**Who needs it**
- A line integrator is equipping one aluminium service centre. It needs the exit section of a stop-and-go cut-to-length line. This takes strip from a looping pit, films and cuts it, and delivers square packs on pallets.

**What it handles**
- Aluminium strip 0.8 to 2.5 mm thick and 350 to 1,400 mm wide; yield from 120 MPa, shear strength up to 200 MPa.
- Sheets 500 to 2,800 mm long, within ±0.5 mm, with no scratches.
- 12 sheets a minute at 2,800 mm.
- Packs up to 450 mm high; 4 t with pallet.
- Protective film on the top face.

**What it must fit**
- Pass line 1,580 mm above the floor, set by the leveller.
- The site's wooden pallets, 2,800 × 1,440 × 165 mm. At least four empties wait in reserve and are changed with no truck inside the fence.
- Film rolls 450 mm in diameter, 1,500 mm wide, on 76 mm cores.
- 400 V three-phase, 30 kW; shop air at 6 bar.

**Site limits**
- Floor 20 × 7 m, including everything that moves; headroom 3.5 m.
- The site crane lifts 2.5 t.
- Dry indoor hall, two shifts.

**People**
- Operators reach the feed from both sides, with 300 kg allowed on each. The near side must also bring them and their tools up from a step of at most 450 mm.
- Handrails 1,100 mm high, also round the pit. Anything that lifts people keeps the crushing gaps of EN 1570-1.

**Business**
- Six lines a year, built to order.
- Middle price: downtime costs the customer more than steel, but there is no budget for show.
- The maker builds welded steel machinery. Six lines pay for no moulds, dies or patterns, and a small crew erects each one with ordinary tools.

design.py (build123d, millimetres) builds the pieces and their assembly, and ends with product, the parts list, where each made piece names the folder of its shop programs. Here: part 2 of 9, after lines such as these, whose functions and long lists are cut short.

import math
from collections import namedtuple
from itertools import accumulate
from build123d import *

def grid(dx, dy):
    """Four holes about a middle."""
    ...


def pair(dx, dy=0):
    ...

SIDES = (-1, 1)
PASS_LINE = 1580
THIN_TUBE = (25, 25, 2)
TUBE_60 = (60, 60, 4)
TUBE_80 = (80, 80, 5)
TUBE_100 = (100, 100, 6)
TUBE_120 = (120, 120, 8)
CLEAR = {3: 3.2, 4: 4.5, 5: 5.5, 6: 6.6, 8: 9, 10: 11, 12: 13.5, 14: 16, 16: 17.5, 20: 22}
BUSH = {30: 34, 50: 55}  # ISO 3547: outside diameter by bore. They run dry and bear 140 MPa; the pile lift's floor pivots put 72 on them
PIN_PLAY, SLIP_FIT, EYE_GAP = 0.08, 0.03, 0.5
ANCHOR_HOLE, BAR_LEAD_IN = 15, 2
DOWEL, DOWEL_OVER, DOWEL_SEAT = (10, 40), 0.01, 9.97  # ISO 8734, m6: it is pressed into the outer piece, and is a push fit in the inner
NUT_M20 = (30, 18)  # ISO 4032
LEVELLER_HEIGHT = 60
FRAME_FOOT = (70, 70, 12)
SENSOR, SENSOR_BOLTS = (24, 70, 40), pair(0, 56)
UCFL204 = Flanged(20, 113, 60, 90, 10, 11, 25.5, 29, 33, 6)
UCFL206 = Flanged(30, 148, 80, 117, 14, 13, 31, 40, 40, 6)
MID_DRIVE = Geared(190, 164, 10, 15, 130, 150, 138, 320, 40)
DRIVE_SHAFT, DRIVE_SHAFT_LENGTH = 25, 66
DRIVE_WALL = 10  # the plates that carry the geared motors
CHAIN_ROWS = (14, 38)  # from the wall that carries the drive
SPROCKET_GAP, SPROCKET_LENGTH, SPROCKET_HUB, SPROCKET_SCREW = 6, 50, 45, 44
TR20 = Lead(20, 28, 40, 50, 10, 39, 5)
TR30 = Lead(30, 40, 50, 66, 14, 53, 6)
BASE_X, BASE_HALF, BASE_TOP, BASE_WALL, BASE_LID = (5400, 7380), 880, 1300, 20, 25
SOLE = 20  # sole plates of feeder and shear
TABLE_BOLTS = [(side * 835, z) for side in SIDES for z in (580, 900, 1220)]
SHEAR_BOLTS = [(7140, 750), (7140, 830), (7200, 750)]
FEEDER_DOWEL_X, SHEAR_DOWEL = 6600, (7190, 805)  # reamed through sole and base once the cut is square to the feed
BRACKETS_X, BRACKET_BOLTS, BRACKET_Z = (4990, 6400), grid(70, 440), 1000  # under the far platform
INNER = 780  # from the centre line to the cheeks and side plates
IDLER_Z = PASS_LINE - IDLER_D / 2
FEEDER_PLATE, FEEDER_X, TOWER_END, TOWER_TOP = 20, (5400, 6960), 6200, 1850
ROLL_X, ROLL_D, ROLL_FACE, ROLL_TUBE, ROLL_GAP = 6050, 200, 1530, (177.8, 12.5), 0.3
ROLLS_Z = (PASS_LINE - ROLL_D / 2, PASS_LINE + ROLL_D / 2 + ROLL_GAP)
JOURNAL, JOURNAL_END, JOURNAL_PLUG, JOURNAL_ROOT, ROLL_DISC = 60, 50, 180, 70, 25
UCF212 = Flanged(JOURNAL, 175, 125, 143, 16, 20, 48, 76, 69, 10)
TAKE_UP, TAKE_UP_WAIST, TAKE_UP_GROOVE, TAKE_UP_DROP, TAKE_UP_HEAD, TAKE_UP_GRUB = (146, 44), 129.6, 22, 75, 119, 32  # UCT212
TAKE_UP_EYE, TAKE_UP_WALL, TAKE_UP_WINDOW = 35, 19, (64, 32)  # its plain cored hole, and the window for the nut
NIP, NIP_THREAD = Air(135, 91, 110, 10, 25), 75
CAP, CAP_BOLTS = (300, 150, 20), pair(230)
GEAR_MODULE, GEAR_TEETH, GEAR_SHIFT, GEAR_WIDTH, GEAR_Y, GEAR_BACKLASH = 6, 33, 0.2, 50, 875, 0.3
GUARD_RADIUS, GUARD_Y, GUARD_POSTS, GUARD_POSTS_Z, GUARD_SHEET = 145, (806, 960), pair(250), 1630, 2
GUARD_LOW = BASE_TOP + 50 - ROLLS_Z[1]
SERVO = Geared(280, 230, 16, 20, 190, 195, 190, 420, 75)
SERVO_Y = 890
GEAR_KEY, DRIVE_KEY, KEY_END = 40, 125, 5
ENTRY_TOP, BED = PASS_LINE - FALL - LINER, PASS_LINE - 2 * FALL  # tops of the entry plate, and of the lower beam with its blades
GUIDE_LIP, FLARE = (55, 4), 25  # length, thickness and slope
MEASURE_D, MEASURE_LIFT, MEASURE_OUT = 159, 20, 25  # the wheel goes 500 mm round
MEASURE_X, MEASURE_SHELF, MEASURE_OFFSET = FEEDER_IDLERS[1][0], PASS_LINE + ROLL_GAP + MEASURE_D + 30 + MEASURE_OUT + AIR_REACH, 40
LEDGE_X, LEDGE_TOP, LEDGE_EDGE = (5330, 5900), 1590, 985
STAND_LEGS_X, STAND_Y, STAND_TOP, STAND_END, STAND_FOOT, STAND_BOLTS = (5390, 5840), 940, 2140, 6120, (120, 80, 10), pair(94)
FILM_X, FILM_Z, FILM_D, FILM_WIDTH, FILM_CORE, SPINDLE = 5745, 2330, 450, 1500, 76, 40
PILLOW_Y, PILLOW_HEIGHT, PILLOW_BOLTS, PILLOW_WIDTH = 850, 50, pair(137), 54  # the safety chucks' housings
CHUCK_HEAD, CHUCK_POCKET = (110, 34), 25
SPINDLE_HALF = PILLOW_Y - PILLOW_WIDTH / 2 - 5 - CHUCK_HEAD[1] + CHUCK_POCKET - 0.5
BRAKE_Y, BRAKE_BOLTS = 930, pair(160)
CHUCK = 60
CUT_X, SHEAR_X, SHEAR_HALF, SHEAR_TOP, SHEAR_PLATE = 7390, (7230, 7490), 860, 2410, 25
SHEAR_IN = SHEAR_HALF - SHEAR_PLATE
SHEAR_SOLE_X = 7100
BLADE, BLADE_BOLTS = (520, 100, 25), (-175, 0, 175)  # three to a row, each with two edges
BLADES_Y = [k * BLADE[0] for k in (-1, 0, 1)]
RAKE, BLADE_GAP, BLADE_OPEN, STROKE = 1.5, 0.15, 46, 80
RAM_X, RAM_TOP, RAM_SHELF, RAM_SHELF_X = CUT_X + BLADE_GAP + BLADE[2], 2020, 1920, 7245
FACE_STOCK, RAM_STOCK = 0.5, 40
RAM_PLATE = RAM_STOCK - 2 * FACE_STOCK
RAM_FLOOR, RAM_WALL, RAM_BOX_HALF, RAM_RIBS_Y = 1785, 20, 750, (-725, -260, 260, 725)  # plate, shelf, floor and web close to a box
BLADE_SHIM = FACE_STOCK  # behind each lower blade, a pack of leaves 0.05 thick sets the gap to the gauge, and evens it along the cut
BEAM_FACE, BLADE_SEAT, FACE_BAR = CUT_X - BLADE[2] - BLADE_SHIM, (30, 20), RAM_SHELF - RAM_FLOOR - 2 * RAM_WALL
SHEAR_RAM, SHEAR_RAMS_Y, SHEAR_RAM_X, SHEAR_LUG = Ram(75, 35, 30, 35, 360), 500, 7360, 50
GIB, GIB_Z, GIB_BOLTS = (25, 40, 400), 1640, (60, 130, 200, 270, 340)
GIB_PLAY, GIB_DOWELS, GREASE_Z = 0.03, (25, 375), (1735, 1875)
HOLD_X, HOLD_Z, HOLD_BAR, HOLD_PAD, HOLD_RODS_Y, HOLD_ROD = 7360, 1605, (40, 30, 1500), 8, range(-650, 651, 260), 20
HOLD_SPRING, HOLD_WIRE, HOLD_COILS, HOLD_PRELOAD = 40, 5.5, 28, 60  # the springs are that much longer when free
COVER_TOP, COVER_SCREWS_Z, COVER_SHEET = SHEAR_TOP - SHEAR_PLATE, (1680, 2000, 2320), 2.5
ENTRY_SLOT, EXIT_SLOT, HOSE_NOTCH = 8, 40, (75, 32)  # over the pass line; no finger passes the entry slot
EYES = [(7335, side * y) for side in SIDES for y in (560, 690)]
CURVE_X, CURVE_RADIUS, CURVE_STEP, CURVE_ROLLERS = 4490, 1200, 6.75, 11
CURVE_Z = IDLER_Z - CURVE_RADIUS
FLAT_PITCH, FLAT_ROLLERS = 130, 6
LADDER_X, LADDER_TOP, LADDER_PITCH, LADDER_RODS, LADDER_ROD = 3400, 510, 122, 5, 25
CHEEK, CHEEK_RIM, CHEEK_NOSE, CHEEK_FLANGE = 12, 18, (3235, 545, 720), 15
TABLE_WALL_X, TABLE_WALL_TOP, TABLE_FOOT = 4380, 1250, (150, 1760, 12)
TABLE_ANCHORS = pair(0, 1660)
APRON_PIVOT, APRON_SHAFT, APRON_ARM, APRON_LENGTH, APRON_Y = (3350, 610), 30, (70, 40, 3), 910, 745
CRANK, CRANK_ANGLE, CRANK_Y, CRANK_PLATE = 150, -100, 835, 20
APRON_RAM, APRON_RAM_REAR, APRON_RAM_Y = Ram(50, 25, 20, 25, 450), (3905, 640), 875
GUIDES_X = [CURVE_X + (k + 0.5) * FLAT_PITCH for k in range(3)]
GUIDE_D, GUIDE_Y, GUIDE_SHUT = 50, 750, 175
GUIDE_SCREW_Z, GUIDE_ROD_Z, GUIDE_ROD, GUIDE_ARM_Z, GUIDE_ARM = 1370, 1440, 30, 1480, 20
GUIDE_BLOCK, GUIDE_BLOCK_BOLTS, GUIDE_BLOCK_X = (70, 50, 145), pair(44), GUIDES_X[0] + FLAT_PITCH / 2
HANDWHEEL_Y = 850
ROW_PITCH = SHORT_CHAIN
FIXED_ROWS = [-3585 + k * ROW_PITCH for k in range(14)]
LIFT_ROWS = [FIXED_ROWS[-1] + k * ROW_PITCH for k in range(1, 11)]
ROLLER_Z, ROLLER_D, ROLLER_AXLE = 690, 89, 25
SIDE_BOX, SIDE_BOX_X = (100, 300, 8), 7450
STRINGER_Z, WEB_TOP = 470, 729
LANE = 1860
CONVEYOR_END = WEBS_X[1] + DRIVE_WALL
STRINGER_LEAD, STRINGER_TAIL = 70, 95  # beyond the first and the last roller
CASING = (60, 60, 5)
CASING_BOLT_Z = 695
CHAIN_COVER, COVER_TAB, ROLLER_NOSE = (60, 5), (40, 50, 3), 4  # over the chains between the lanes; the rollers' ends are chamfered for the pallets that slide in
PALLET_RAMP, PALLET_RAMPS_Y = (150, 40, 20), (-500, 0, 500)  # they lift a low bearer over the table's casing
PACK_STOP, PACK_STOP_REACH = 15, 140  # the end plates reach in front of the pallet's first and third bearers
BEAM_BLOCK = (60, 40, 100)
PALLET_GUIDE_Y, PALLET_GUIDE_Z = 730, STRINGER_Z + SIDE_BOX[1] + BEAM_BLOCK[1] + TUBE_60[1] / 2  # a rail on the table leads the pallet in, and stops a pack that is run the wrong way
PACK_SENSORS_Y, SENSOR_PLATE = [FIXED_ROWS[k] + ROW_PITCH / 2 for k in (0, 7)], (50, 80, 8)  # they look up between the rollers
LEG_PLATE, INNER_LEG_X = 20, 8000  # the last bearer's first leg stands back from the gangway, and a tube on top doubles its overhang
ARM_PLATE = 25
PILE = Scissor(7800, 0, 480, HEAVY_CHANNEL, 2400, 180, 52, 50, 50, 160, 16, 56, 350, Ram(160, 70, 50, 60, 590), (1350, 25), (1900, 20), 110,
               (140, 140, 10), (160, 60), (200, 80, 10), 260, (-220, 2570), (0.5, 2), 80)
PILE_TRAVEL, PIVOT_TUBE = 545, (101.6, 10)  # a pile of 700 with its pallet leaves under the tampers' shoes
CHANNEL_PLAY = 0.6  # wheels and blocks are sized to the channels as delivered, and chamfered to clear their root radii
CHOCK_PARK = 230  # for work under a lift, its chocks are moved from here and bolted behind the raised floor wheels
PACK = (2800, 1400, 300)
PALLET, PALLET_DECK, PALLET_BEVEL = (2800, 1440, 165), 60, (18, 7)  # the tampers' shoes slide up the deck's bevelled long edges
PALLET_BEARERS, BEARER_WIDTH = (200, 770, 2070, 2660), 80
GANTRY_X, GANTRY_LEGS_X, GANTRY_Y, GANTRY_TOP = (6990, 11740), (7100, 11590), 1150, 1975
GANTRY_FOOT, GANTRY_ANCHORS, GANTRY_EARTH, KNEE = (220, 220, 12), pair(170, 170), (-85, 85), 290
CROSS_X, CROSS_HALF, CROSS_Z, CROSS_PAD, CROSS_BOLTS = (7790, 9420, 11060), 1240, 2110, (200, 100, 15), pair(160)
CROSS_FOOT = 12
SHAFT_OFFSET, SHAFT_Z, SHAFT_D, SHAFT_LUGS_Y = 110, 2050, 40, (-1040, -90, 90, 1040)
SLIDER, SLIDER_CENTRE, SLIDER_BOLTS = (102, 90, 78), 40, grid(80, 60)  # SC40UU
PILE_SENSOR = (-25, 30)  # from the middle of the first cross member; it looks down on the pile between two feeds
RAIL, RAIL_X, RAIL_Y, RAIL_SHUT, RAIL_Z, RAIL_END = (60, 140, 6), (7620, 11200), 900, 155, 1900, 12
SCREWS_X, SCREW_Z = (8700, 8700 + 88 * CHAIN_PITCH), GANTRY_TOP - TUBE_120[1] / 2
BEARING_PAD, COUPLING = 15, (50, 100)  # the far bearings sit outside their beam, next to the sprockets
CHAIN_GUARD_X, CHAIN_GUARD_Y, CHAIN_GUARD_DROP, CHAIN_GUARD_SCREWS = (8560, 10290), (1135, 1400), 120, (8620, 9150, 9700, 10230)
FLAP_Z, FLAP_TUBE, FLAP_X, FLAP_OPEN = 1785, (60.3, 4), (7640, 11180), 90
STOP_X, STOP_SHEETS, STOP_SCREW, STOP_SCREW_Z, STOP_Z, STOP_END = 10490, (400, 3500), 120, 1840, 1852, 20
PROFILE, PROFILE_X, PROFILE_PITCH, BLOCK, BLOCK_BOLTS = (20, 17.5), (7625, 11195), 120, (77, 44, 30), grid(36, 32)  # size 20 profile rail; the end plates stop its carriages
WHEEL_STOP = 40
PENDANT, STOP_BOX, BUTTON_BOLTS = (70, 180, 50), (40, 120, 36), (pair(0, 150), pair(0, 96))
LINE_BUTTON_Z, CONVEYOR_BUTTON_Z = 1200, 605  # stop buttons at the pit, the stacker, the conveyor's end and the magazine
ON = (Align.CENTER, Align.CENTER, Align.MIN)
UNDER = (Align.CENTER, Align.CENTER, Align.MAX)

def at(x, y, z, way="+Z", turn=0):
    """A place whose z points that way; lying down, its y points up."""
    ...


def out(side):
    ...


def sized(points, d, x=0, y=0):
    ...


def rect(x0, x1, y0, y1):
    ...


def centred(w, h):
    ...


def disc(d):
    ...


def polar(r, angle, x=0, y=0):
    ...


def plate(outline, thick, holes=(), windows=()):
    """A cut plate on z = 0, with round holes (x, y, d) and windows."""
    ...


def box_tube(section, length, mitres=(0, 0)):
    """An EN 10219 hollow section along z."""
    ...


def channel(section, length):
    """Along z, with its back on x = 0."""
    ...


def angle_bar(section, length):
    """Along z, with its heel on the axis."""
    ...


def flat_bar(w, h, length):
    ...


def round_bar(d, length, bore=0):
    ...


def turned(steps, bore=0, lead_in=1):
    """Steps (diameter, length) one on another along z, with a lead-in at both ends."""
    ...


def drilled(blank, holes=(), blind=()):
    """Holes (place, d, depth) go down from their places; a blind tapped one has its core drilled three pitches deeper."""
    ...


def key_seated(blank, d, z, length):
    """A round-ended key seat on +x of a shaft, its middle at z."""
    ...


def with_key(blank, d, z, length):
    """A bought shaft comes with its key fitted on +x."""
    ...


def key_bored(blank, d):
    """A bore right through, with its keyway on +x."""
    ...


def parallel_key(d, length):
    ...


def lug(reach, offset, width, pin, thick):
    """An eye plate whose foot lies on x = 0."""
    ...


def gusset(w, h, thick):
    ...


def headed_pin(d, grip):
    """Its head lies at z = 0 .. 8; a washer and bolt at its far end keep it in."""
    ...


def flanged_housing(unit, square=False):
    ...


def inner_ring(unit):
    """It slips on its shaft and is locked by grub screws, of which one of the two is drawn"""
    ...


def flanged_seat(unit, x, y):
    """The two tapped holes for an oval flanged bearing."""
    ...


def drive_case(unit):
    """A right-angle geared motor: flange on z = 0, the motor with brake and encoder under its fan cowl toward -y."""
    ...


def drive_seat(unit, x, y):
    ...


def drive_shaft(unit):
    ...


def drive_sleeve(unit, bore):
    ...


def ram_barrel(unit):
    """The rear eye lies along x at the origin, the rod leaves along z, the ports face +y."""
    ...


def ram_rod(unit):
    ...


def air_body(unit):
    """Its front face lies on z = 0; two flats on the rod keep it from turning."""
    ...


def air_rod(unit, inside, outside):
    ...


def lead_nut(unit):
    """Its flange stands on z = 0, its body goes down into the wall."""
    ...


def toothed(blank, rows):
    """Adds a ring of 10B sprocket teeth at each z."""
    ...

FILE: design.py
def make_roll_disc():
    return plate(disc(ROLL_TUBE[0] - 2 * ROLL_TUBE[1] - 0.3), ROLL_DISC, [(0, 0, JOURNAL_ROOT + 0.3)])


def journal(shoulder_y, end=0, key=0):
    """Its root is welded into two discs in the roll's end; beyond the bearing it carries a gear or the gearbox."""
    steps = [(JOURNAL_ROOT, JOURNAL_PLUG), (JOURNAL - SLIP_FIT, shoulder_y - ROLL_FACE / 2)]
    if not end:
        return turned(steps)
    blank = turned([*steps, (JOURNAL_END - SLIP_FIT, end - 0.5)])
    length = sum(step[1] for step in steps) + end - 0.5
    return drilled(key_seated(blank, JOURNAL_END, length - KEY_END - key / 2, key), blind=[(at(0, 0, length), 16, 32)])


def make_gear_journal():
    return journal(GEAR_Y, GEAR_WIDTH, GEAR_KEY)


def make_drive_journal():
    return journal(SERVO_Y, SERVO.thick + SERVO.depth, DRIVE_KEY)


def make_plain_journal():
    return journal(GEAR_Y)


def make_roll_key():
    return parallel_key(JOURNAL_END, GEAR_KEY)


def make_drive_key():
    return parallel_key(JOURNAL_END, DRIVE_KEY)


def make_roll_gear():
    pitch, base = GEAR_MODULE * GEAR_TEETH / 2, GEAR_MODULE * GEAR_TEETH / 2 * math.cos(math.radians(20))
    root, tip = pitch - (1.25 - GEAR_SHIFT) * GEAR_MODULE, pitch + (1 + GEAR_SHIFT) * GEAR_MODULE
    thick = GEAR_MODULE * (math.pi / 2 + 2 * GEAR_SHIFT * math.tan(math.radians(20))) - GEAR_BACKLASH

    def half_tooth(r):
        roll = math.acos(min(base / r, 1))
        involute = math.tan(math.radians(20)) - math.radians(20) - math.tan(roll) + roll
        flare = 0.2 * max(0, root + 1.5 - r) / r  # left by the hob's tip
        return math.degrees(thick / (2 * pitch) + involute + flare)

    radii = [root + (tip - root) * (k / 6) ** 1.5 for k in range(7)]
    with BuildPart() as piece:
        with BuildSketch():
            with BuildLine():
                for k in range(GEAR_TEETH):
                    middle, following = 360 * k / GEAR_TEETH, 360 * (k + 1) / GEAR_TEETH
                    Spline([polar(r, middle - half_tooth(r)) for r in radii])
                    Line(polar(tip, middle - half_tooth(tip)), polar(tip, middle + half_tooth(tip)))
                    Spline([polar(r, middle + half_tooth(r)) for r in radii])
                    Line(polar(root, middle + half_tooth(root)), polar(root, following - half_tooth(root)))
            make_face()
        extrude(amount=GEAR_WIDTH)
    return key_bored(piece.part, JOURNAL_END)


def make_journal_cap():
    return plate(disc(72), 6, [(0, 0, CLEAR[16])])


def make_bearing_60_housing():
    return flanged_housing(UCF212, square=True)


def make_bearing_60_ring():
    return inner_ring(UCF212)


def make_take_up_housing():
    standing = (Align.CENTER, Align.MIN, Align.CENTER)
    sill = TAKE_UP_HEAD - TAKE_UP_WALL - TAKE_UP_WINDOW[1]
    with BuildPart() as piece:
        with Locations((0, -TAKE_UP_DROP, 0)):
            Box(TAKE_UP[0], TAKE_UP_DROP + sill, TAKE_UP[1], align=standing)
        Box(102, TAKE_UP_HEAD, TAKE_UP[1], align=standing)
        with Locations((0, sill, 0)):
            Box(*TAKE_UP_WINDOW, TAKE_UP[1], align=standing, mode=Mode.SUBTRACT)
        with Locations(pair(TAKE_UP_WAIST + 20)):  # the grooves that run on the side plate
            Box(20, 3 * TAKE_UP_DROP, TAKE_UP_GROOVE, mode=Mode.SUBTRACT)
        Cylinder(UCF212.rim / 2 + 0.05, TAKE_UP[1], mode=Mode.SUBTRACT)
    return drilled(piece.part, [(at(0, TAKE_UP_HEAD, 0, "+Y"), TAKE_UP_EYE, TAKE_UP_WALL)])


def make_take_up_ring():
    with BuildPart() as piece:
        with Locations((0, 0, -24)):
            Cylinder(UCF212.rim / 2, 65, align=ON)
            Cylinder(JOURNAL / 2, 65, align=ON, mode=Mode.SUBTRACT)
    return drilled(piece.part, [(at(0, UCF212.rim / 2, TAKE_UP_GRUB, "+Y"), 10, UCF212.rim / 2)])


def make_tower_cap():
    return plate(centred(*CAP[:2]), CAP[2], sized(CAP_BOLTS, CLEAR[10]) + sized(grid(NIP.bolts, NIP.bolts), NIP.bolt) + [(0, 0, 40)])


def nip_reach():
    return TOWER_TOP + CAP[2] - ROLLS_Z[1] - TAKE_UP_HEAD - 30


def make_nip_cylinder():
    return air_body(NIP)


def make_nip_rod():
    with BuildPart() as piece:
        add(air_rod(NIP, 60, nip_reach()))
        Cylinder(10, nip_reach() + NIP_THREAD, align=UNDER)
    return piece.part


def make_nip_nut():
    with BuildPart() as piece:
        with BuildSketch():
            RegularPolygon(NUT_M20[0] / 2, 6, major_radius=False)
            Circle(10, mode=Mode.SUBTRACT)
        extrude(amount=NUT_M20[1])
    return piece.part


def make_servo_spacer():
    return turned([(34, SERVO_Y - INNER - FEEDER_PLATE)], CLEAR[16])


def make_feed_servo():
    return drive_case(SERVO)


def make_feed_servo_sleeve():
    return drive_sleeve(SERVO, JOURNAL_END)


def make_guard_face():
    r, low = GUARD_RADIUS, GUARD_LOW
    return plate([(-r, low), (r, low), (r, 0), (0, r, r), (-r, 0, r)], GUARD_SHEET, sized(GUARD_POSTS, CLEAR[8], 0, GUARD_POSTS_Z - ROLLS_Z[1]))


def make_guard_rim():
    """Its first end is folded in as the floor, and stops 1 short of the other."""
    r, inside, low, bend = GUARD_RADIUS, GUARD_RADIUS - GUARD_SHEET, GUARD_LOW, 2 * GUARD_SHEET
    floor = [(inside, low + bend), (r - bend, low + GUARD_SHEET, -GUARD_SHEET), (1 - inside, low + GUARD_SHEET), (1 - inside, low), (r - bend, low), (r, low + bend, bend)]
    outline = [*floor, (r, 0), (0, r, r), (-r, 0, r), (-r, low), (-inside, low), (-inside, 0), (0, inside, -inside), (inside, 0, -inside)]
    return plate(outline, GUARD_Y[1] - GUARD_Y[0])


def make_guard_post():
    length = GUARD_Y[1] - INNER - FEEDER_PLATE
    return drilled(round_bar(16, length), blind=[(at(0, 0, length), 8, 18), (at(0, 0, 0, "-Z"), 8, 18)])


def make_guard_stud():
    with BuildPart() as piece:
        Cylinder(4, 32)
    return piece.part


def make_length_encoder():
    """The wheel turns about z; the bracket's foot lies over it."""
    top = MEASURE_D / 2 + 30
    with BuildPart() as piece:
        with Locations((0, 0, 20)):
            Cylinder(29, 60, align=ON)
            Box(50, top, 6, align=(Align.CENTER, Align.MIN, Align.MIN))
        with Locations((0, top, 26)):
            Box(50, 6, 46 + MEASURE_OFFSET, align=(Align.CENTER, Align.MAX, Align.MAX))
        Cylinder(5.05, 60, align=ON, mode=Mode.SUBTRACT)
    return drilled(piece.part, [(at(0, top, -MEASURE_OFFSET, "+Y"), CLEAR[8], 6)])


def make_measuring_wheel():
    with BuildPart() as piece:
        Cylinder(MEASURE_D / 2, 25)
        Cylinder(5, 55, align=ON)
    return piece.part


def make_stand_foot():
    return plate(centred(*STAND_FOOT[:2]), STAND_FOOT[2], sized(STAND_BOLTS, CLEAR[10]))


def make_stand_leg():
    return box_tube(TUBE_60, STAND_TOP - 60 - LEDGE_TOP - STAND_FOOT[2])


def make_stand_side():
    return box_tube(TUBE_60, STAND_END - STAND_LEGS_X[0] + 30)


def make_stand_inner_side():
    return box_tube(TUBE_60, STAND_END - STAND_LEGS_X[0] - 90)


def make_stand_cross_bar():
    return box_tube(TUBE_60, 2 * STAND_Y - 60)


def make_stand_gusset():
    return gusset(STAND_END - STAND_LEGS_X[1] - 50, 240, 8)


def make_pedestal():
    return box_tube((100, 50, 4), FILM_Z - PILLOW_HEIGHT - 12 - STAND_TOP)


def make_pedestal_cap():
    return plate(centred(190, 60), 12, sized(PILLOW_BOLTS, 12))


def make_brake_bracket():
    low = STAND_TOP - FILM_Z
    return plate([(-50, low), (50, low), (100, 0), (100, 30), (25, 30), (25, -25), (-25, -25), (-25, 30), (-100, 30), (-100, 0)], 10, sized(BRAKE_BOLTS, 8))


def make_safety_chuck():
    with BuildPart() as piece:
        Cylinder(PILLOW_HEIGHT - 2, PILLOW_WIDTH)
        with Locations((0, -PILLOW_HEIGHT, 0)):
            Box(184, 18, PILLOW_WIDTH, align=(Align.CENTER, Align.MIN, Align.CENTER))
        Cylinder(20.05, PILLOW_WIDTH, mode=Mode.SUBTRACT)
        Cylinder(32.05, 40.1, mode=Mode.SUBTRACT)
    return drilled(piece.part, [(at(u, 18 - PILLOW_HEIGHT, 0, "+Y"), CLEAR[12], 18) for u, _ in PILLOW_BOLTS])


def make_safety_chuck_head():
    back = -PILLOW_WIDTH / 2 - 5
    with BuildPart() as piece:
        Cylinder(32, 40)
        with Locations((0, 0, back)):
            Cylinder(20, PILLOW_WIDTH + 5, align=ON)
            Cylinder(CHUCK_HEAD[0] / 2, CHUCK_HEAD[1], align=UNDER)
        with Locations((0, 0, back - CHUCK_HEAD[1])):
            Box(SPINDLE + 0.2, SPINDLE + 0.2, CHUCK_POCKET, align=ON, mode=Mode.SUBTRACT)
    return piece.part


def make_braked_chuck_head():
    with BuildPart() as piece:
        add(make_safety_chuck_head())
        Cylinder(DRIVE_SHAFT / 2, BRAKE_Y - PILLOW_Y + 80, align=ON)
    return with_key(piece.part, DRIVE_SHAFT, BRAKE_Y - PILLOW_Y + 35, 56)


def make_film_spindle():
    return flat_bar(SPINDLE, SPINDLE, 2 * SPINDLE_HALF)


def make_core_chuck():
    """Its nose grips the 76 mm core from inside."""
    with BuildPart() as piece:
        add(turned([(FILM_CORE, CHUCK), (95, 30)]))
        Box(SPINDLE + 0.1, SPINDLE + 0.1, CHUCK + 30, align=ON, mode=Mode.SUBTRACT)
    return drilled(piece.part, [(at(0, 47.5, CHUCK + 15, "+Y"), 10, 47.5)])


def make_film_roll():
    return round_bar(FILM_D, FILM_WIDTH, FILM_CORE)


def make_film_brake():
    with BuildPart() as piece:
        Cylinder(100, 10, align=ON)
        Cylinder(68, 70, align=ON)
        Cylinder(27.05, 70, align=ON, mode=Mode.SUBTRACT)
        with Locations((0, 0, 40)):
            Cylinder(60.5, 12.2, mode=Mode.SUBTRACT)
        with Locations(BRAKE_BOLTS):
            Cylinder(CLEAR[8] / 2, 10, align=ON, mode=Mode.SUBTRACT)
    return piece.part


def make_film_brake_rotor():
    with BuildPart() as piece:
        Cylinder(27, 71, align=ON)
        with Locations((0, 0, 40)):
            Cylinder(60, 12)
        with Locations((0, 0, 71)):
            Cylinder(32, 18, align=ON)
    return key_bored(piece.part, DRIVE_SHAFT)


def gib_places():
    return [(x, side) for x in (RAM_X - GIB_PLAY - GIB[0] / 2, RAM_X + RAM_PLATE + GIB_PLAY + GIB[0] / 2) for side in SIDES]


def make_shear_side():
    """Its origin is under the cut."""
    x0, x1, low, top = SHEAR_X[0] - CUT_X, SHEAR_X[1] - CUT_X, BASE_TOP + SOLE, SHEAR_TOP - SHEAR_PLATE
    outline = [(x0, low), (BASE_X[1] - CUT_X, low), (BASE_X[1] - CUT_X, low + 70), (x1, low + 160), (x1, top), (x0, top)]
    holes = [(x - CUT_X, GIB_Z + z, CLEAR[12]) for x, _ in gib_places()[::2] for z in GIB_BOLTS]
    holes += [(x - CUT_X, GIB_Z + z, DOWEL_SEAT) for x, _ in gib_places()[::2] for z in GIB_DOWELS] + [(RAM_X + RAM_PLATE / 2 - CUT_X, z, 6) for z in GREASE_Z]
    edge = [(at(x, z, SHEAR_PLATE / 2, way), 6, 12) for x, way in ((x0, "-X"), (x1, "+X")) for z in COVER_SCREWS_Z]
    return drilled(plate(outline, SHEAR_PLATE, holes), blind=edge)


def make_shear_sole():
    holes = sized(SHEAR_BOLTS, CLEAR[16], -SHEAR_SOLE_X) + sized([SHEAR_DOWEL], DOWEL_SEAT, -SHEAR_SOLE_X)
    return plate(rect(0, BASE_X[1] - SHEAR_SOLE_X, 710, BASE_HALF), SOLE, holes)


def make_shear_crown():
    holes = [(x - SHEAR_X[0], y, 24) for x, y in EYES]
    return plate(rect(0, SHEAR_X[1] - SHEAR_X[0], -SHEAR_HALF, SHEAR_HALF), SHEAR_PLATE, holes)


def make_crown_rib():
    return plate(rect(-SHEAR_IN, SHEAR_IN, -160, 0), 20)


def make_lower_beam():
    holes = [(y + u, -BLADE[1] / 2, 12) for y in BLADES_Y for u in BLADE_BOLTS]
    return plate(rect(-SHEAR_IN, SHEAR_IN, BASE_TOP + SOLE - BED, 0), SHEAR_PLATE - FACE_STOCK, holes)


def make_beam_box():
    return box_tube((200, 100, 10), 2 * SHEAR_IN)


def make_blade_seat():
    return flat_bar(*BLADE_SEAT, 3 * BLADE[0])


def make_blade_shim():
    return plate(centred(BLADE[0] - 2, BLADE[1] - 2), BLADE_SHIM, [(u, 0, CLEAR[12]) for u in BLADE_BOLTS])


def make_grease_nipple():
    """It feeds the pocket between two gibs."""
    with BuildPart() as piece:
        with BuildSketch():
            RegularPolygon(3.5, 6, major_radius=False)
        extrude(amount=3)
        Cylinder(2.2, 7, align=ON)
        with Locations((0, 0, 8)):
            Sphere(3.25)
        Cylinder(3, 6, align=UNDER)
    return piece.part


def make_entry_plate():
    return plate(rect(FEEDER_X[1] + 5 - CUT_X, -BLADE[2] - SHEAR_PLATE, -INNER, INNER), 10)


def make_guide_lip():
    """One takes the strip's nose off the lower roll, up on to the table; the other leads a nose that stands up under the entry cover."""
    return plate(rect(-GUIDE_LIP[0], 0, -GUIDE_Y, GUIDE_Y), GUIDE_LIP[1])


def make_ram_lug():
    return lug(SHEAR_LUG, 0, 70, SHEAR_RAM.pin, ARM_PLATE)


def raked(u, v):
    """A point of the ram, u along its cutting edge and v above it."""
    return polar(v, 90 + RAKE, *polar(u, RAKE))


def make_ram_plate():
    """Its origin is the middle of the cutting edge."""
    half, top = SHEAR_IN - 1, RAM_TOP - PASS_LINE - BLADE_OPEN
    slope = math.tan(math.radians(RAKE))
    holes = [(*raked(y + u, BLADE[1] / 2), 12) for y in BLADES_Y for u in BLADE_BOLTS]
    return plate([(-half, 10 - half * slope), (half, 10 + half * slope), (half, top), (-half, top)], RAM_PLATE, holes)


def ram_shelf(hole):
    return plate(rect(RAM_SHELF_X - HOLD_X, RAM_X - HOLD_X, -RAM_BOX_HALF, RAM_BOX_HALF), RAM_WALL, [(0, y, hole) for y in HOLD_RODS_Y])


def make_ram_shelf():
    return ram_shelf(HOLD_ROD + 0.4)


def make_ram_floor():
    """The hold-down's springs pass through it."""
    return ram_shelf(HOLD_SPRING + 4)


def make_face_bar():
    """One closes the ram's box; the other lies under the lower blades, and the pile is squared against it."""
    return flat_bar(RAM_WALL, FACE_BAR, 2 * RAM_BOX_HALF)


def make_ram_rib():
    return plate(rect(0, RAM_X - RAM_SHELF_X - RAM_WALL, -FACE_BAR, 0), 15)


def make_blade():
    with BuildPart() as piece:
        Box(*BLADE, align=ON)
        with Locations([(u, 0, BLADE[2]) for u in BLADE_BOLTS]):
            CounterBoreHole(CLEAR[12] / 2, 10, 13)
    return piece.part


def make_gib():
    return drilled(flat_bar(*GIB), [(at(0, GIB[1] / 2, z, "+Y"), DOWEL[0], GIB[1]) for z in GIB_DOWELS], [(at(0, GIB[1] / 2, z, "+Y"), 12, 24) for z in GIB_BOLTS])


def make_hold_down_bar():
    return flat_bar(*HOLD_BAR)


def make_hold_down_pad():
    return flat_bar(HOLD_BAR[0], HOLD_PAD, HOLD_BAR[2])


def make_hold_down_rod():
    length = RAM_SHELF - HOLD_Z - HOLD_BAR[1]
    return drilled(round_bar(HOLD_ROD, length), blind=[(at(0, 0, length), 12, 26)])


def make_hold_down_spring():
    return round_bar(HOLD_SPRING, RAM_SHELF - RAM_WALL - HOLD_Z - HOLD_BAR[1], HOLD_SPRING - 2 * HOLD_WIRE)


def make_shear_barrel():
    return ram_barrel(SHEAR_RAM)


def make_shear_rod():
    return ram_rod(SHEAR_RAM)


def make_ram_pin():
    return headed_pin(SHEAR_RAM.pin, ram_grip(SHEAR_RAM))


def cover_screws():
    return [(side * (SHEAR_HALF - SHEAR_PLATE / 2), z - PASS_LINE) for side in SIDES for z in COVER_SCREWS_Z]


def make_entry_cover():
    """Its origin is on the pass line. It lifts off the hoses, which come in beside the strip."""
    first, *others = rect(-SHEAR_HALF, SHEAR_HALF, ENTRY_SLOT, COVER_TOP - PASS_LINE)
    notch = [(-SHEAR_IN, ENTRY_SLOT), (-SHEAR_IN, HOSE_NOTCH[1]), (HOSE_NOTCH[0] - SHEAR_IN, HOSE_NOTCH[1]), (HOSE_NOTCH[0] - SHEAR_IN, ENTRY_SLOT)]
    return plate([first, *notch, *others], COVER_SHEET, sized(cover_screws(), CLEAR[6]))


def make_exit_cover():
    return plate(rect(-SHEAR_HALF, SHEAR_HALF, EXIT_SLOT, COVER_TOP - PASS_LINE), COVER_SHEET, sized(cover_screws(), CLEAR[6]))


def make_cover_grip():
    return box_tube(THIN_TUBE, 950)


def make_lifting_eye():
    with BuildPart() as piece:
        Cylinder(25, 14, align=ON)
        with Locations((0, 0, 50)):
            Torus(35, 10, rotation=(90, 0, 0))
        Cylinder(12, 36, align=UNDER)
    return piece.part


def table_rollers():
    """In x and z: the flat run and the curve."""
    return ([(CURVE_X + k * FLAT_PITCH, IDLER_Z) for k in reversed(range(FLAT_ROLLERS))]
            + [polar(CURVE_RADIUS, 90 + k * CURVE_STEP, CURVE_X, CURVE_Z) for k in range(1, CURVE_ROLLERS + 1)])


def ladder_heights():
    return [LADDER_TOP - k * LADDER_PITCH for k in range(LADDER_RODS)]


def make_cheek():
    """Its origin is on the floor under the curve's centre."""
    rim, (nose, low, high), (px, pz), slot = CURVE_RADIUS + CHEEK_RIM, CHEEK_NOSE, APRON_PIVOT, APRON_SHAFT / 2 + 2
    end = BASE_X[0] - CHEEK_FLANGE
    outline = [(nose, low), (px - slot, low), (px - slot, pz + slot), (px + slot, pz + slot), (px + slot, low), (3740, low),
               (TABLE_WALL_X, 400), (TABLE_WALL_X + 80, 400), (TABLE_WALL_X + 180, 500), (end, 500), (end, CURVE_Z + rim), (CURVE_X, CURVE_Z + rim),
               (*polar(rim, 162.5, CURVE_X, CURVE_Z), rim), (nose, high)]
    holes = ([(x, z, CLEAR[8]) for x, z in table_rollers()] + flanged_seat(UCFL206, px, pz) + sized(BRACKET_BOLTS, 12, BRACKETS_X[0], BRACKET_Z)
             + flanged_seat(UCFL204, GUIDE_BLOCK_X, GUIDE_SCREW_Z) + [(GUIDE_BLOCK_X, GUIDE_SCREW_Z, 24), (GUIDE_BLOCK_X, GUIDE_ROD_Z, CLEAR[12])])
    return plate([(x - CURVE_X, *rest) for x, *rest in outline], CHEEK, [(x - CURVE_X, z, d) for x, z, d in holes])


def make_ladder_bar():
    return plate(rect(-15, 15, ladder_heights()[-1] - 16, CHEEK_NOSE[1]), CHEEK, [(0, z, CLEAR[8]) for z in ladder_heights()])


def make_ladder_rod():
    return drilled(round_bar(LADDER_ROD, 2 * INNER), blind=[(at(0, 0, 2 * INNER), 8, 20), (at(0, 0, 0, "-Z"), 8, 20)])


def make_cheek_flange():
    return plate(rect(INNER - 10, BASE_HALF - 10, 520, BASE_TOP - 30), CHEEK_FLANGE, [(y, z, CLEAR[12]) for y, z in TABLE_BOLTS if y > 0])


def make_table_wall():
    return plate(rect(-INNER, INNER, 0, TABLE_WALL_TOP - TABLE_FOOT[2]), CHEEK)


def make_table_foot():
    return plate(centred(*TABLE_FOOT[:2]), TABLE_FOOT[2], sized(TABLE_ANCHORS, ANCHOR_HOLE))


def pivot_stud(shoulder, seat):
    blank = turned([(40, shoulder), (20 - PIN_PLAY, seat + 2 * EYE_GAP)])
    return drilled(blank, blind=[(at(0, 0, shoulder + seat + 2 * EYE_GAP), 8, 18)])


def make_cheek_stud():
    return pivot_stud(APRON_RAM_Y - APRON_RAM.eye / 2 - EYE_GAP - INNER - CHEEK, APRON_RAM.eye)


def make_crank_stud():
    return pivot_stud(APRON_RAM_Y - APRON_RAM.eye / 2 - EYE_GAP - CRANK_Y - CRANK_PLATE, APRON_RAM.eye)


def make_apron_shaft():
    blank = round_bar(APRON_SHAFT, 2 * CRANK_Y + CRANK_PLATE)
    return drilled(blank, [(at(0, APRON_SHAFT / 2, 2 * CRANK_Y + CRANK_PLATE / 2, "+Y"), 10, APRON_SHAFT)])


def make_apron_arm():
    w, h, _ = APRON_ARM
    return drilled(box_tube(APRON_ARM, APRON_LENGTH + 35), [(at(0, h / 2, 35, "+Y"), APRON_SHAFT + 0.3, h), (at(0, h / 2, 35 + APRON_LENGTH / 2, "+Y"), 20.3, h)])


def make_apron_rod():
    return round_bar(20, 2 * APRON_Y + APRON_ARM[1])


def make_apron_crank():
    blank = plate([(CRANK, -25), (CRANK + 25, 0, 25), (CRANK, 25, 25), (0, 32), (-32, 0, 32), (0, -32, 32)], CRANK_PLATE, [(0, 0, APRON_SHAFT)])
    return drilled(blank, [(at(0, 32, CRANK_PLATE / 2, "+Y"), 10, 64)])


def make_apron_barrel():
    return ram_barrel(APRON_RAM)


def make_apron_ram_rod():
    return ram_rod(APRON_RAM)


def make_guide_rod():
    return drilled(round_bar(GUIDE_ROD, 2 * INNER), blind=[(at(0, 0, 2 * INNER), 12, 27), (at(0, 0, 0, "-Z"), 12, 27)])


def make_guide_block():
    """Its origin is at its underside; the nut's flange lies on its +y face."""
    w, t, h = GUIDE_BLOCK
    screw, rod = GUIDE_SCREW_Z - GUIDE_ARM_Z + h, GUIDE_ROD_Z - GUIDE_ARM_Z + h
    holes = [(at(0, t / 2, screw, "+Y"), TR20.body + 0.5, t), (at(0, t / 2, rod, "+Y"), GUIDE_ROD + 0.1, t)]
    blind = [(at(u, t / 2, screw, "+Y"), TR20.bolt, 12) for u, _ in pair(TR20.bolts)] + [(at(u, 0, h), 8, 18) for u, _ in GUIDE_BLOCK_BOLTS]
    return drilled(flat_bar(*GUIDE_BLOCK), holes, blind)


def make_guide_arm():
    studs = [(x - GUIDE_BLOCK_X, 0, 16) for x in GUIDES_X]
    return plate(rect(studs[0][0] - 25, studs[-1][0] + 25, -25, 25), GUIDE_ARM, studs + sized(GUIDE_BLOCK_BOLTS, CLEAR[8]))


def make_guide_stud():
    with BuildPart() as piece:
        with BuildSketch():
            RegularPolygon(13.5, 6, major_radius=False)
        extrude(amount=10)
        Cylinder(10, 140, align=ON)
        Cylinder(8, GUIDE_ARM, align=UNDER)
    return piece.part


def make_guide_roller():
    with BuildPart() as piece:
        with Locations((0, 0, 11)):
            Cylinder(GUIDE_D / 2, 129, align=ON)
        Cylinder(10.05, 140, align=ON, mode=Mode.SUBTRACT)
    return piece.part


def make_guide_screw():
    return round_bar(TR20.d, HANDWHEEL_Y + 40 + INNER + CHEEK + UCFL204.height)


def make_guide_nut():
    return lead_nut(TR20)


def make_handwheel():
    with BuildPart() as piece:
        Cylinder(22, 40, align=ON)
        with Locations((0, 0, 34)):
            Cylinder(90, 6, align=ON)
        with Locations((0, 0, 37)):
            Torus(89, 11)
        with Locations((0, -70, 40)):
            Cylinder(11, 70, align=ON)
        Cylinder(TR20.d / 2, 40, align=ON, mode=Mode.SUBTRACT)
    return drilled(piece.part, [(at(0, 22, 12, "+Y"), 10, 22)])

def stringer_length(rows):
    return rows[-1] - rows[0] + STRINGER_LEAD + STRINGER_TAIL


def casing_bolts(rows):
    return [y - rows[0] + ROW_PITCH / 2 for y in rows[:-1:4]]


def side_box(rows):
    """The axles pass its inner wall and end at the outer one."""
    seats = [(at(-SIDE_BOX[0] / 2, ROLLER_Z - STRINGER_Z - SIDE_BOX[1] / 2, y - rows[0] + STRINGER_LEAD, "-X"), ROLLER_AXLE + 0.5, SIDE_BOX[2]) for y in rows]
    return drilled(box_tube(SIDE_BOX, stringer_length(rows)), seats)


def web(rows, horn=False):
    """Its origin is the first roller's axis; the geared motor hangs under the last. A horn reaches round the casing's end to the pallet guide."""
    last, low, top = rows[-1] - rows[0], STRINGER_Z - ROLLER_Z, WEB_TOP - ROLLER_Z
    end, back, crown = last + STRINGER_TAIL, PALLET_GUIDE_Y + TUBE_60[0] - rows[0], PALLET_GUIDE_Z + TUBE_60[1] / 2 - ROLLER_Z
    tail = [(end + 70, -40), (end + 70, crown), (back, crown), (back, top + 20), (end + 5, top + 20), (end + 5, top)] if horn else [(end, top)]
    outline = [(-STRINGER_LEAD, low), (last - STRINGER_TAIL, low), (last - STRINGER_TAIL, -ROW_PITCH - 100), (end, -ROW_PITCH - 100), *tail, (-STRINGER_LEAD, top)]
    holes = [(y - rows[0], 0, ROLLER_AXLE + 0.5) for y in rows] + [(u, CASING_BOLT_Z - ROLLER_Z, 8) for u in casing_bolts(rows)]
    holes += [] if horn else sized(BUTTON_BOLTS[1], 4, ROW_PITCH / 2, CONVEYOR_BUTTON_Z - ROLLER_Z)
    return plate(outline, DRIVE_WALL, holes + drive_seat(MID_DRIVE, last, -ROW_PITCH) + [(last, -ROW_PITCH, 42)])


def casing(rows):
    """It roofs the chains and keeps the axles in."""
    drop = WEB_TOP + CASING[2] - CASING_BOLT_Z
    return drilled(angle_bar(CASING, stringer_length(rows)), [(at(drop, 0, u + STRINGER_LEAD, "-Y"), CLEAR[8], CASING[2]) for u in casing_bolts(rows)])


def make_conveyor_side():
    return side_box(FIXED_ROWS)


def make_table_side():
    return side_box(LIFT_ROWS)


def pack_stop(width):
    """It closes a stringer of that width, whose inner face is x = 0, and stands 35 over the rollers."""
    height = SIDE_BOX[1]
    return plate([(-width, 0), (20, 0), (PACK_STOP_REACH, height - 100), (PACK_STOP_REACH, height), (-width, height)], PACK_STOP)


def make_side_cap():
    return pack_stop(SIDE_BOX[0])


def make_pack_stop():
    return pack_stop(CASING[0])


def make_conveyor_web():
    return web(FIXED_ROWS)


def make_table_web():
    return web(LIFT_ROWS, horn=True)


def make_casing_end():
    return plate(rect(-CASING[0] + CASING[2], 0, 0, WEB_TOP - STRINGER_Z), 4)


def make_conveyor_casing():
    return casing(FIXED_ROWS)


def make_table_casing():
    return casing(LIFT_ROWS)


def make_conveyor_chain_cover():
    return flat_bar(*CHAIN_COVER, stringer_length(FIXED_ROWS))


def make_table_chain_cover():
    return flat_bar(*CHAIN_COVER, stringer_length(LIFT_ROWS))


def make_cover_tab():
    w, h, thick = COVER_TAB
    top = WEB_TOP - CASING_BOLT_Z
    return plate(rect(-w / 2, w / 2, top - h, top), thick, [(0, 0, CLEAR[8])])


def make_pallet_ramp():
    length, drop, thick = PALLET_RAMP
    return plate([(0, 0), (0, -drop - 15), (length, -drop - 15), (length, -drop)], thick)


def make_pallet_guide():
    """Its mitred end leads the pallet in."""
    return box_tube(TUBE_60, CONVEYOR_END + 100 - SIDE_BOX_X + 30, (0, 45))


def make_sensor_plate():
    return plate(centred(*SENSOR_PLATE[:2]), SENSOR_PLATE[2], sized(SENSOR_BOLTS, 4))


def make_conveyor_bearer():
    return box_tube(TUBE_80, CONVEYOR_END - SIDE_BOX_X + 40)


def make_conveyor_leg():
    return box_tube(TUBE_80, STRINGER_Z - TUBE_80[1] - LEVELLER_HEIGHT - LEG_PLATE)


def make_middle_leg():
    return box_tube(TUBE_60, STRINGER_Z - TUBE_80[1] - LEVELLER_HEIGHT - LEG_PLATE)


def make_conveyor_leg_plate():
    return plate(centred(*TUBE_80[:2]), LEG_PLATE, [(0, 0, 16)])


def make_leg_plate():
    return plate(centred(*TUBE_60[:2]), LEG_PLATE, [(0, 0, 16)])


def make_roller_axle():
    return turned([(ROLLER_AXLE, CONVEYOR_END - SIDE_BOX_X + SIDE_BOX[0] / 2 - SIDE_BOX[2] - 1)], lead_in=BAR_LEAD_IN)


def make_exit_roller():
    face = LANE - CHAIN_ROWS[1] - 12
    with BuildPart() as piece:
        with Locations((0, 0, 5)):
            Cylinder(ROLLER_D / 2, face - 5, align=ON)
            chamfer(piece.edges().filter_by(GeomType.CIRCLE), ROLLER_NOSE)
            Cylinder(SPROCKET_HUB / 2, LANE - 8, align=ON)
        Cylinder(15.05, LANE, align=ON, mode=Mode.SUBTRACT)
    return toothed(piece.part, [LANE - row for row in CHAIN_ROWS])


def make_exit_roller_core():
    return round_bar(30, LANE - 0.5, ROLLER_AXLE + 0.1)


def make_roller_motor():
    return drive_case(MID_DRIVE)


def make_roller_motor_shaft():
    return drive_shaft(MID_DRIVE)


def arm_angle(lift, rise=None):
    return math.degrees(math.asin((rise or lift.rise) / lift.length))


def scissor_points(lift, rise=None):
    """In x and z: the floor pivot, the table's pivot, the floor wheel, the table's wheel, the middle, and the cylinder's two pins."""
    angle, z = arm_angle(lift, rise), lift.channel[1] / 2
    far, top = polar(lift.length, angle, lift.x, z)
    front = polar(lift.front[1], angle + 90, *polar(lift.front[0], angle, lift.x, z))
    return (lift.x, z), (lift.x, top), (far, z), (far, top), polar(lift.length / 2, angle, lift.x, z), (lift.x + lift.rear[0], z + lift.rear[1]), front


def arm_face(lift, inner):
    """From the lift's middle to the inside face of an arm."""
    return lift.half - lift.channel[0] - lift.gaps[1] - ARM_PLATE - inner * (ARM_PLATE + lift.gaps[0])


def arm_frame(lift, inner, y=0):
    """x runs along the arm from its fixed pivot; y is taken from the lift's middle."""
    x, z = scissor_points(lift)[0 if inner else 1]
    return at(x, lift.y + y, z, "-Y", arm_angle(lift) * (1 if inner else -1))


def arm_places(lift, inner):
    return [arm_frame(lift, inner, side * arm_face(lift, inner) + ARM_PLATE * (side > 0)) for side in SIDES]


def across(lift, points, y):
    """Places that point outward on both sides of a lift, y from its middle."""
    return [at(x, lift.y + side * y, z, out(side)) for x, z in points for side in SIDES]


def block_face(lift):
    return lift.half - lift.channel[2] - ARM_PLATE


def tie_points(lift):
    """The cylinder's tie, then the two end ties."""
    return [(lift.x + u, lift.channel[1] / 2) for u in (lift.rear[0] - lift.reach - lift.tie[0] / 2, *lift.ends)]


def lug_faces(lift):
    return (-lift.ram.eye / 2 - 0.5, lift.ram.eye / 2 + 0.5 + ARM_PLATE)


def ram_grip(ram):
    return ram.eye + 1 + 2 * ARM_PLATE


def middle_grip(lift):
    return 2 * ARM_PLATE + lift.gaps[0]


def ram_pins(points, y, ram):
    return [at(x, y - ram_grip(ram) / 2 - 8, z, "+Y") for x, z in points]


def block_bolts(lift, length):
    return (grid if lift.rows else pair)(round(length - 2.6 * lift.bolt), lift.rows)


def scissor_arm(lift):
    r, half, taper = lift.end, lift.depth / 2, lift.length / 8
    outline = [(0, -r, r), (taper, -half), (lift.length - taper, -half), (lift.length, -r), (lift.length + r, 0, r), (lift.length, r, r),
               (lift.length - taper, half), (taper, half), (0, r), (-r, 0, r)]
    return plate(outline, ARM_PLATE, [(0, 0, lift.pin + 0.5), (lift.length / 2, 0, BUSH[lift.middle]), (lift.length, 0, lift.pin + 0.5)])


def scissor_stub(lift, inner):
    collar = block_face(lift) - arm_face(lift, inner) - ARM_PLATE - 0.5
    return turned([(lift.pin + 0.3, ARM_PLATE), (lift.collar, collar), (lift.pin - PIN_PLAY, ARM_PLATE - 1)])


def root_chamfer(section):
    return min(section[2], 8)


def channel_block(section, length, holes):
    """It fills a channel; its top lies on the web."""
    with BuildPart() as piece:
        add(plate(centred(length, section[1] - 2 * section[2] - CHANNEL_PLAY), ARM_PLATE, holes))
        chamfer(piece.edges().filter_by(Axis.X).group_by(Axis.Z)[-1], root_chamfer(section))
    return piece.part


def scissor_block(lift, length, bore=0):
    return channel_block(lift.channel, length, sized(block_bolts(lift, length), lift.bolt) + [(0, 0, bore)] * bool(bore))


def scissor_wheel(lift):
    with BuildPart() as piece:
        Cylinder((lift.channel[1] - CHANNEL_PLAY) / 2 - lift.channel[2], ARM_PLATE - 0.5, align=ON)
        chamfer(piece.edges().sort_by(Axis.Z)[-1], root_chamfer(lift.channel))
        chamfer(piece.edges().sort_by(Axis.Z)[0], 1)
        Cylinder(BUSH[lift.pin] / 2, ARM_PLATE, align=ON, mode=Mode.SUBTRACT)
    return piece.part


def scissor_bush(pin):
    return round_bar(BUSH[pin], ARM_PLATE - 1, pin)


def scissor_channel(lift, start, end, ties=(), chocks=()):
    bolts = [(lift.x + u, v) for u, v in block_bolts(lift, lift.block)] + [(x + u, v) for x, _ in ties for u, v in block_bolts(lift, lift.tie_plate)]
    bolts += [(x, 0) for x in chocks]
    return drilled(channel(lift.channel, end - start), [(at(0, v, x - start, "-X"), CLEAR[lift.bolt], lift.channel[2]) for x, v in bolts])


def floor_span(lift):
    return lift.x + lift.ends[0] - lift.tie_plate / 2, lift.x + lift.ends[1] + lift.tie_plate / 2


def floor_channel(lift, highest):
    behind_wheel = round(scissor_points(lift, highest)[2][0] + (lift.channel[1] + WHEEL_STOP) / 2)
    return scissor_channel(lift, *floor_span(lift), tie_points(lift), (lift.x + CHOCK_PARK, behind_wheel))


def parked_chocks(lift, y):
    return across(lift, [(lift.x + CHOCK_PARK, lift.channel[1] / 2)], y)


def channel_places(lift, start, z):
    return [at(start, lift.y + side * lift.half, z, "+X", 180 * (side > 0)) for side in SIDES]


def frame_feet(lift):
    return [at(x + end * FRAME_FOOT[0] / 2, lift.y + side * (lift.half - lift.channel[0] / 2), 0) for side in SIDES for x, end in zip(floor_span(lift), SIDES)]


def make_lift_arm():
    return scissor_arm(PILE)


def make_lift_inner_stub():
    return scissor_stub(PILE, True)


def make_lift_outer_stub():
    return scissor_stub(PILE, False)


def make_lift_beam():
    return box_tube(PILE.beam, 2 * arm_face(PILE, True))


def make_lift_pivot_tube():
    """It takes the bending that the cylinder's thrust puts on the two floor stubs."""
    return round_bar(PIVOT_TUBE[0], 2 * arm_face(PILE, True), PIVOT_TUBE[0] - 2 * PIVOT_TUBE[1])


def make_lift_outer_tie():
    return box_tube((80, 80, 10), 2 * arm_face(PILE, False))


def make_lift_rod_lug():
    return lug(PILE.reach, -PILE.front[1], PILE.beam[1] - 4 * PILE.beam[2], PILE.ram.pin, ARM_PLATE)


def make_lift_floor_lug():
    """Its heel stands on the floor."""
    r, half, floor, (x, z) = PILE.ram.pin + 5, PILE.tie[1] / 2, -PILE.channel[1] / 2, (PILE.reach, PILE.rear[1])
    return plate([(0, -half), (half, floor), (x + r, floor), (x + r, z), (x, z + r, r), (0, half)], ARM_PLATE, [(x, z, PILE.ram.pin)])


def make_lift_ram_tie():
    return flat_bar(*PILE.tie, 2 * block_face(PILE))


def make_lift_end_tie():
    return box_tube(PILE.end_tie, 2 * block_face(PILE))


def make_lift_tie_plate():
    return scissor_block(PILE, PILE.tie_plate)


def make_lift_pivot_block():
    return scissor_block(PILE, PILE.block, BUSH[PILE.pin])


def make_lift_wheel():
    return scissor_wheel(PILE)


def make_bush_50():
    return scissor_bush(PILE.pin)


def make_lift_middle_pin():
    return headed_pin(PILE.middle, middle_grip(PILE))


def make_lift_ram_pin():
    return headed_pin(PILE.ram.pin, ram_grip(PILE.ram))


def make_lift_floor_channel():
    return floor_channel(PILE, PILE.rise + PILE_TRAVEL)


def make_lift_chock():
    return channel_block(PILE.channel, WHEEL_STOP, [(0, 0, PILE.bolt)])


def make_lift_table_channel():
    return scissor_channel(PILE, SIDE_BOX_X - SIDE_BOX[0] / 2, CONVEYOR_END)


def make_lift_barrel():
    return ram_barrel(PILE.ram)


def make_lift_rod():
    return ram_rod(PILE.ram)


def make_pallet():
    length, width, height = PALLET
    edge = [(width / 2, height - PALLET_DECK), (width / 2, height - PALLET_BEVEL[1]), (width / 2 - PALLET_BEVEL[0], height)]
    with BuildPart() as piece:
        with BuildSketch(Plane.YZ):
            Polygon(*edge, *[(-y, z) for y, z in edge[::-1]], align=None)
        extrude(amount=length)
        with Locations([(x, 0, 0) for x in PALLET_BEARERS]):
            Box(BEARER_WIDTH, width, height - PALLET_DECK, align=ON)
    return piece.part


def make_pack():
    with BuildPart() as piece:
        Box(*PACK, align=(Align.MIN, Align.CENTER, Align.MIN))
    return piece.part


def button_leg(section, length, foot):
    """A post that is tapped for a stop button."""
    return drilled(box_tube(section, length), [(at(section[0] / 2, 0, LINE_BUTTON_Z - foot + v, "+X"), 4, section[2]) for _, v in BUTTON_BOLTS[1]])


def make_gantry_leg():
    return button_leg(TUBE_120, GANTRY_TOP - TUBE_120[1] - GANTRY_FOOT[2], GANTRY_FOOT[2])


def make_gantry_foot():
    return plate(centred(*GANTRY_FOOT[:2]), GANTRY_FOOT[2], sized(GANTRY_ANCHORS, ANCHOR_HOLE) + [(*GANTRY_EARTH, 8)])


def make_gantry_beam():
    """The width screws go in through it."""
    w, h, wall = TUBE_120
    holes = [(at(w / 2, 0, x - GANTRY_X[0], "+X"), TR30.d + 6, w) for x in SCREWS_X] + [(at(0, h / 2, x - GANTRY_X[0], "+Y"), 6, wall) for x in CHAIN_GUARD_SCREWS]
    return drilled(box_tube(TUBE_120, GANTRY_X[1] - GANTRY_X[0]), holes)


def make_beam_cap():
    return plate(centred(TUBE_120[0], TUBE_120[1] + 10), 6)


def make_knee():
    return gusset(KNEE, KNEE, 10)


def make_beam_block():
    return flat_bar(*BEAM_BLOCK)


def make_bearing_pad():
    return plate(centred(160, 90), BEARING_PAD, flanged_seat(UCFL206, 0, 0) + [(0, 0, TR30.d + 6)])


def make_cross_pad():
    return plate(centred(*CROSS_PAD[:2]), CROSS_PAD[2], sized(CROSS_BOLTS, 10))


def make_cross_foot():
    return plate(centred(*CROSS_PAD[:2]), CROSS_FOOT, sized(CROSS_BOLTS, CLEAR[10]))


def make_cross_riser():
    return box_tube(TUBE_100, CROSS_Z - TUBE_100[1] / 2 - GANTRY_TOP - CROSS_PAD[2] - CROSS_FOOT)


def make_cross_member():
    """The first one carries the pile sensor."""
    return drilled(box_tube(TUBE_100, 2 * CROSS_HALF), [(at(PILE_SENSOR[0], -TUBE_100[1] / 2, CROSS_HALF - PILE_SENSOR[1] + v, "-Y"), 4, TUBE_100[2]) for _, v in SENSOR_BOLTS])


def make_cross_cap():
    return plate(centred(*TUBE_100[:2]), 4)


def make_shaft_lug():
    """Its origin is the shaft's axis. The four lugs of a cross member are bored in line after welding."""
    face, top = SHAFT_OFFSET - TUBE_100[0] / 2, CROSS_Z - SHAFT_Z + 30
    blank = plate([(face, -10), (face, top), (0, 35), (-35, 0, 35), (0, -35, 35)], 12, [(0, 0, SHAFT_D + PIN_PLAY)])
    return drilled(blank, [(at(-35, 0, 6, "-X"), 6, 35)])


def make_rail_shaft():
    return turned([(SHAFT_D, 2 * SHAFT_LUGS_Y[-1] + 30)], lead_in=BAR_LEAD_IN)


def make_slider():
    with BuildPart() as piece:
        Box(*SLIDER, align=ON)
        with Locations((0, 0, SLIDER_CENTRE)):
            Cylinder(SHAFT_D / 2 + 0.02, SLIDER[1], rotation=(90, 0, 0), mode=Mode.SUBTRACT)
        with Locations(SLIDER_BOLTS):
            Cylinder(CLEAR[8] / 2, SLIDER[2], align=ON, mode=Mode.SUBTRACT)
    return piece.part


def make_slider_pad():
    thick = SHAFT_Z - SLIDER_CENTRE - RAIL_Z - RAIL[1] / 2
    return drilled(flat_bar(100, thick, 90), blind=[(at(u, thick / 2, v + 45, "+Y"), 8, 20) for u, v in SLIDER_BOLTS])


def profile_screws():
    """The rail is screwed at every second hole; the others are plugged and left out"""
    return [PROFILE_X[0] + 45 + k * PROFILE_PITCH for k in range(int((PROFILE_X[1] - PROFILE_X[0]) / PROFILE_PITCH) + 1)]


def stacker_rail(side):
    w, _, wall = RAIL
    way, face, z = "-X" if side > 0 else "+X", -side * w / 2, SCREW_Z - RAIL_Z
    holes = [(at(face, z, x - RAIL_X[0], way), TR30.body + 1, w) for x in SCREWS_X]
    holes += [(at(face, z, x + u - RAIL_X[0], way), TR30.bolt, wall) for x in SCREWS_X for u, _ in pair(TR30.bolts)]
    holes += [(at(face, STOP_Z - RAIL_Z, x - RAIL_X[0], way), 5, wall) for x in profile_screws() if side < 0]
    return drilled(box_tube(RAIL, RAIL_X[1] - RAIL_X[0]), holes)


def make_near_rail():
    return stacker_rail(-1)


def make_far_rail():
    return stacker_rail(1)


def rail_end(inward, holes):
    """Its origin is the flap's axis; the flap goes in through the slot from below."""
    top, slot, edge, low = RAIL_Z + RAIL[1] / 2 - FLAP_Z, 14, 66, -70
    wing = [(inward, STOP_SCREW_Z - FLAP_Z - 55), (inward, STOP_SCREW_Z - FLAP_Z + 55)] if inward else []
    outline = [(-edge, low), (-slot, low), (-slot, slot), (slot, slot), (slot, low), (edge, low), (edge, 0), *wing, (40, top), (-40, top), (-edge, 60)]
    return plate(outline, RAIL_END, holes)
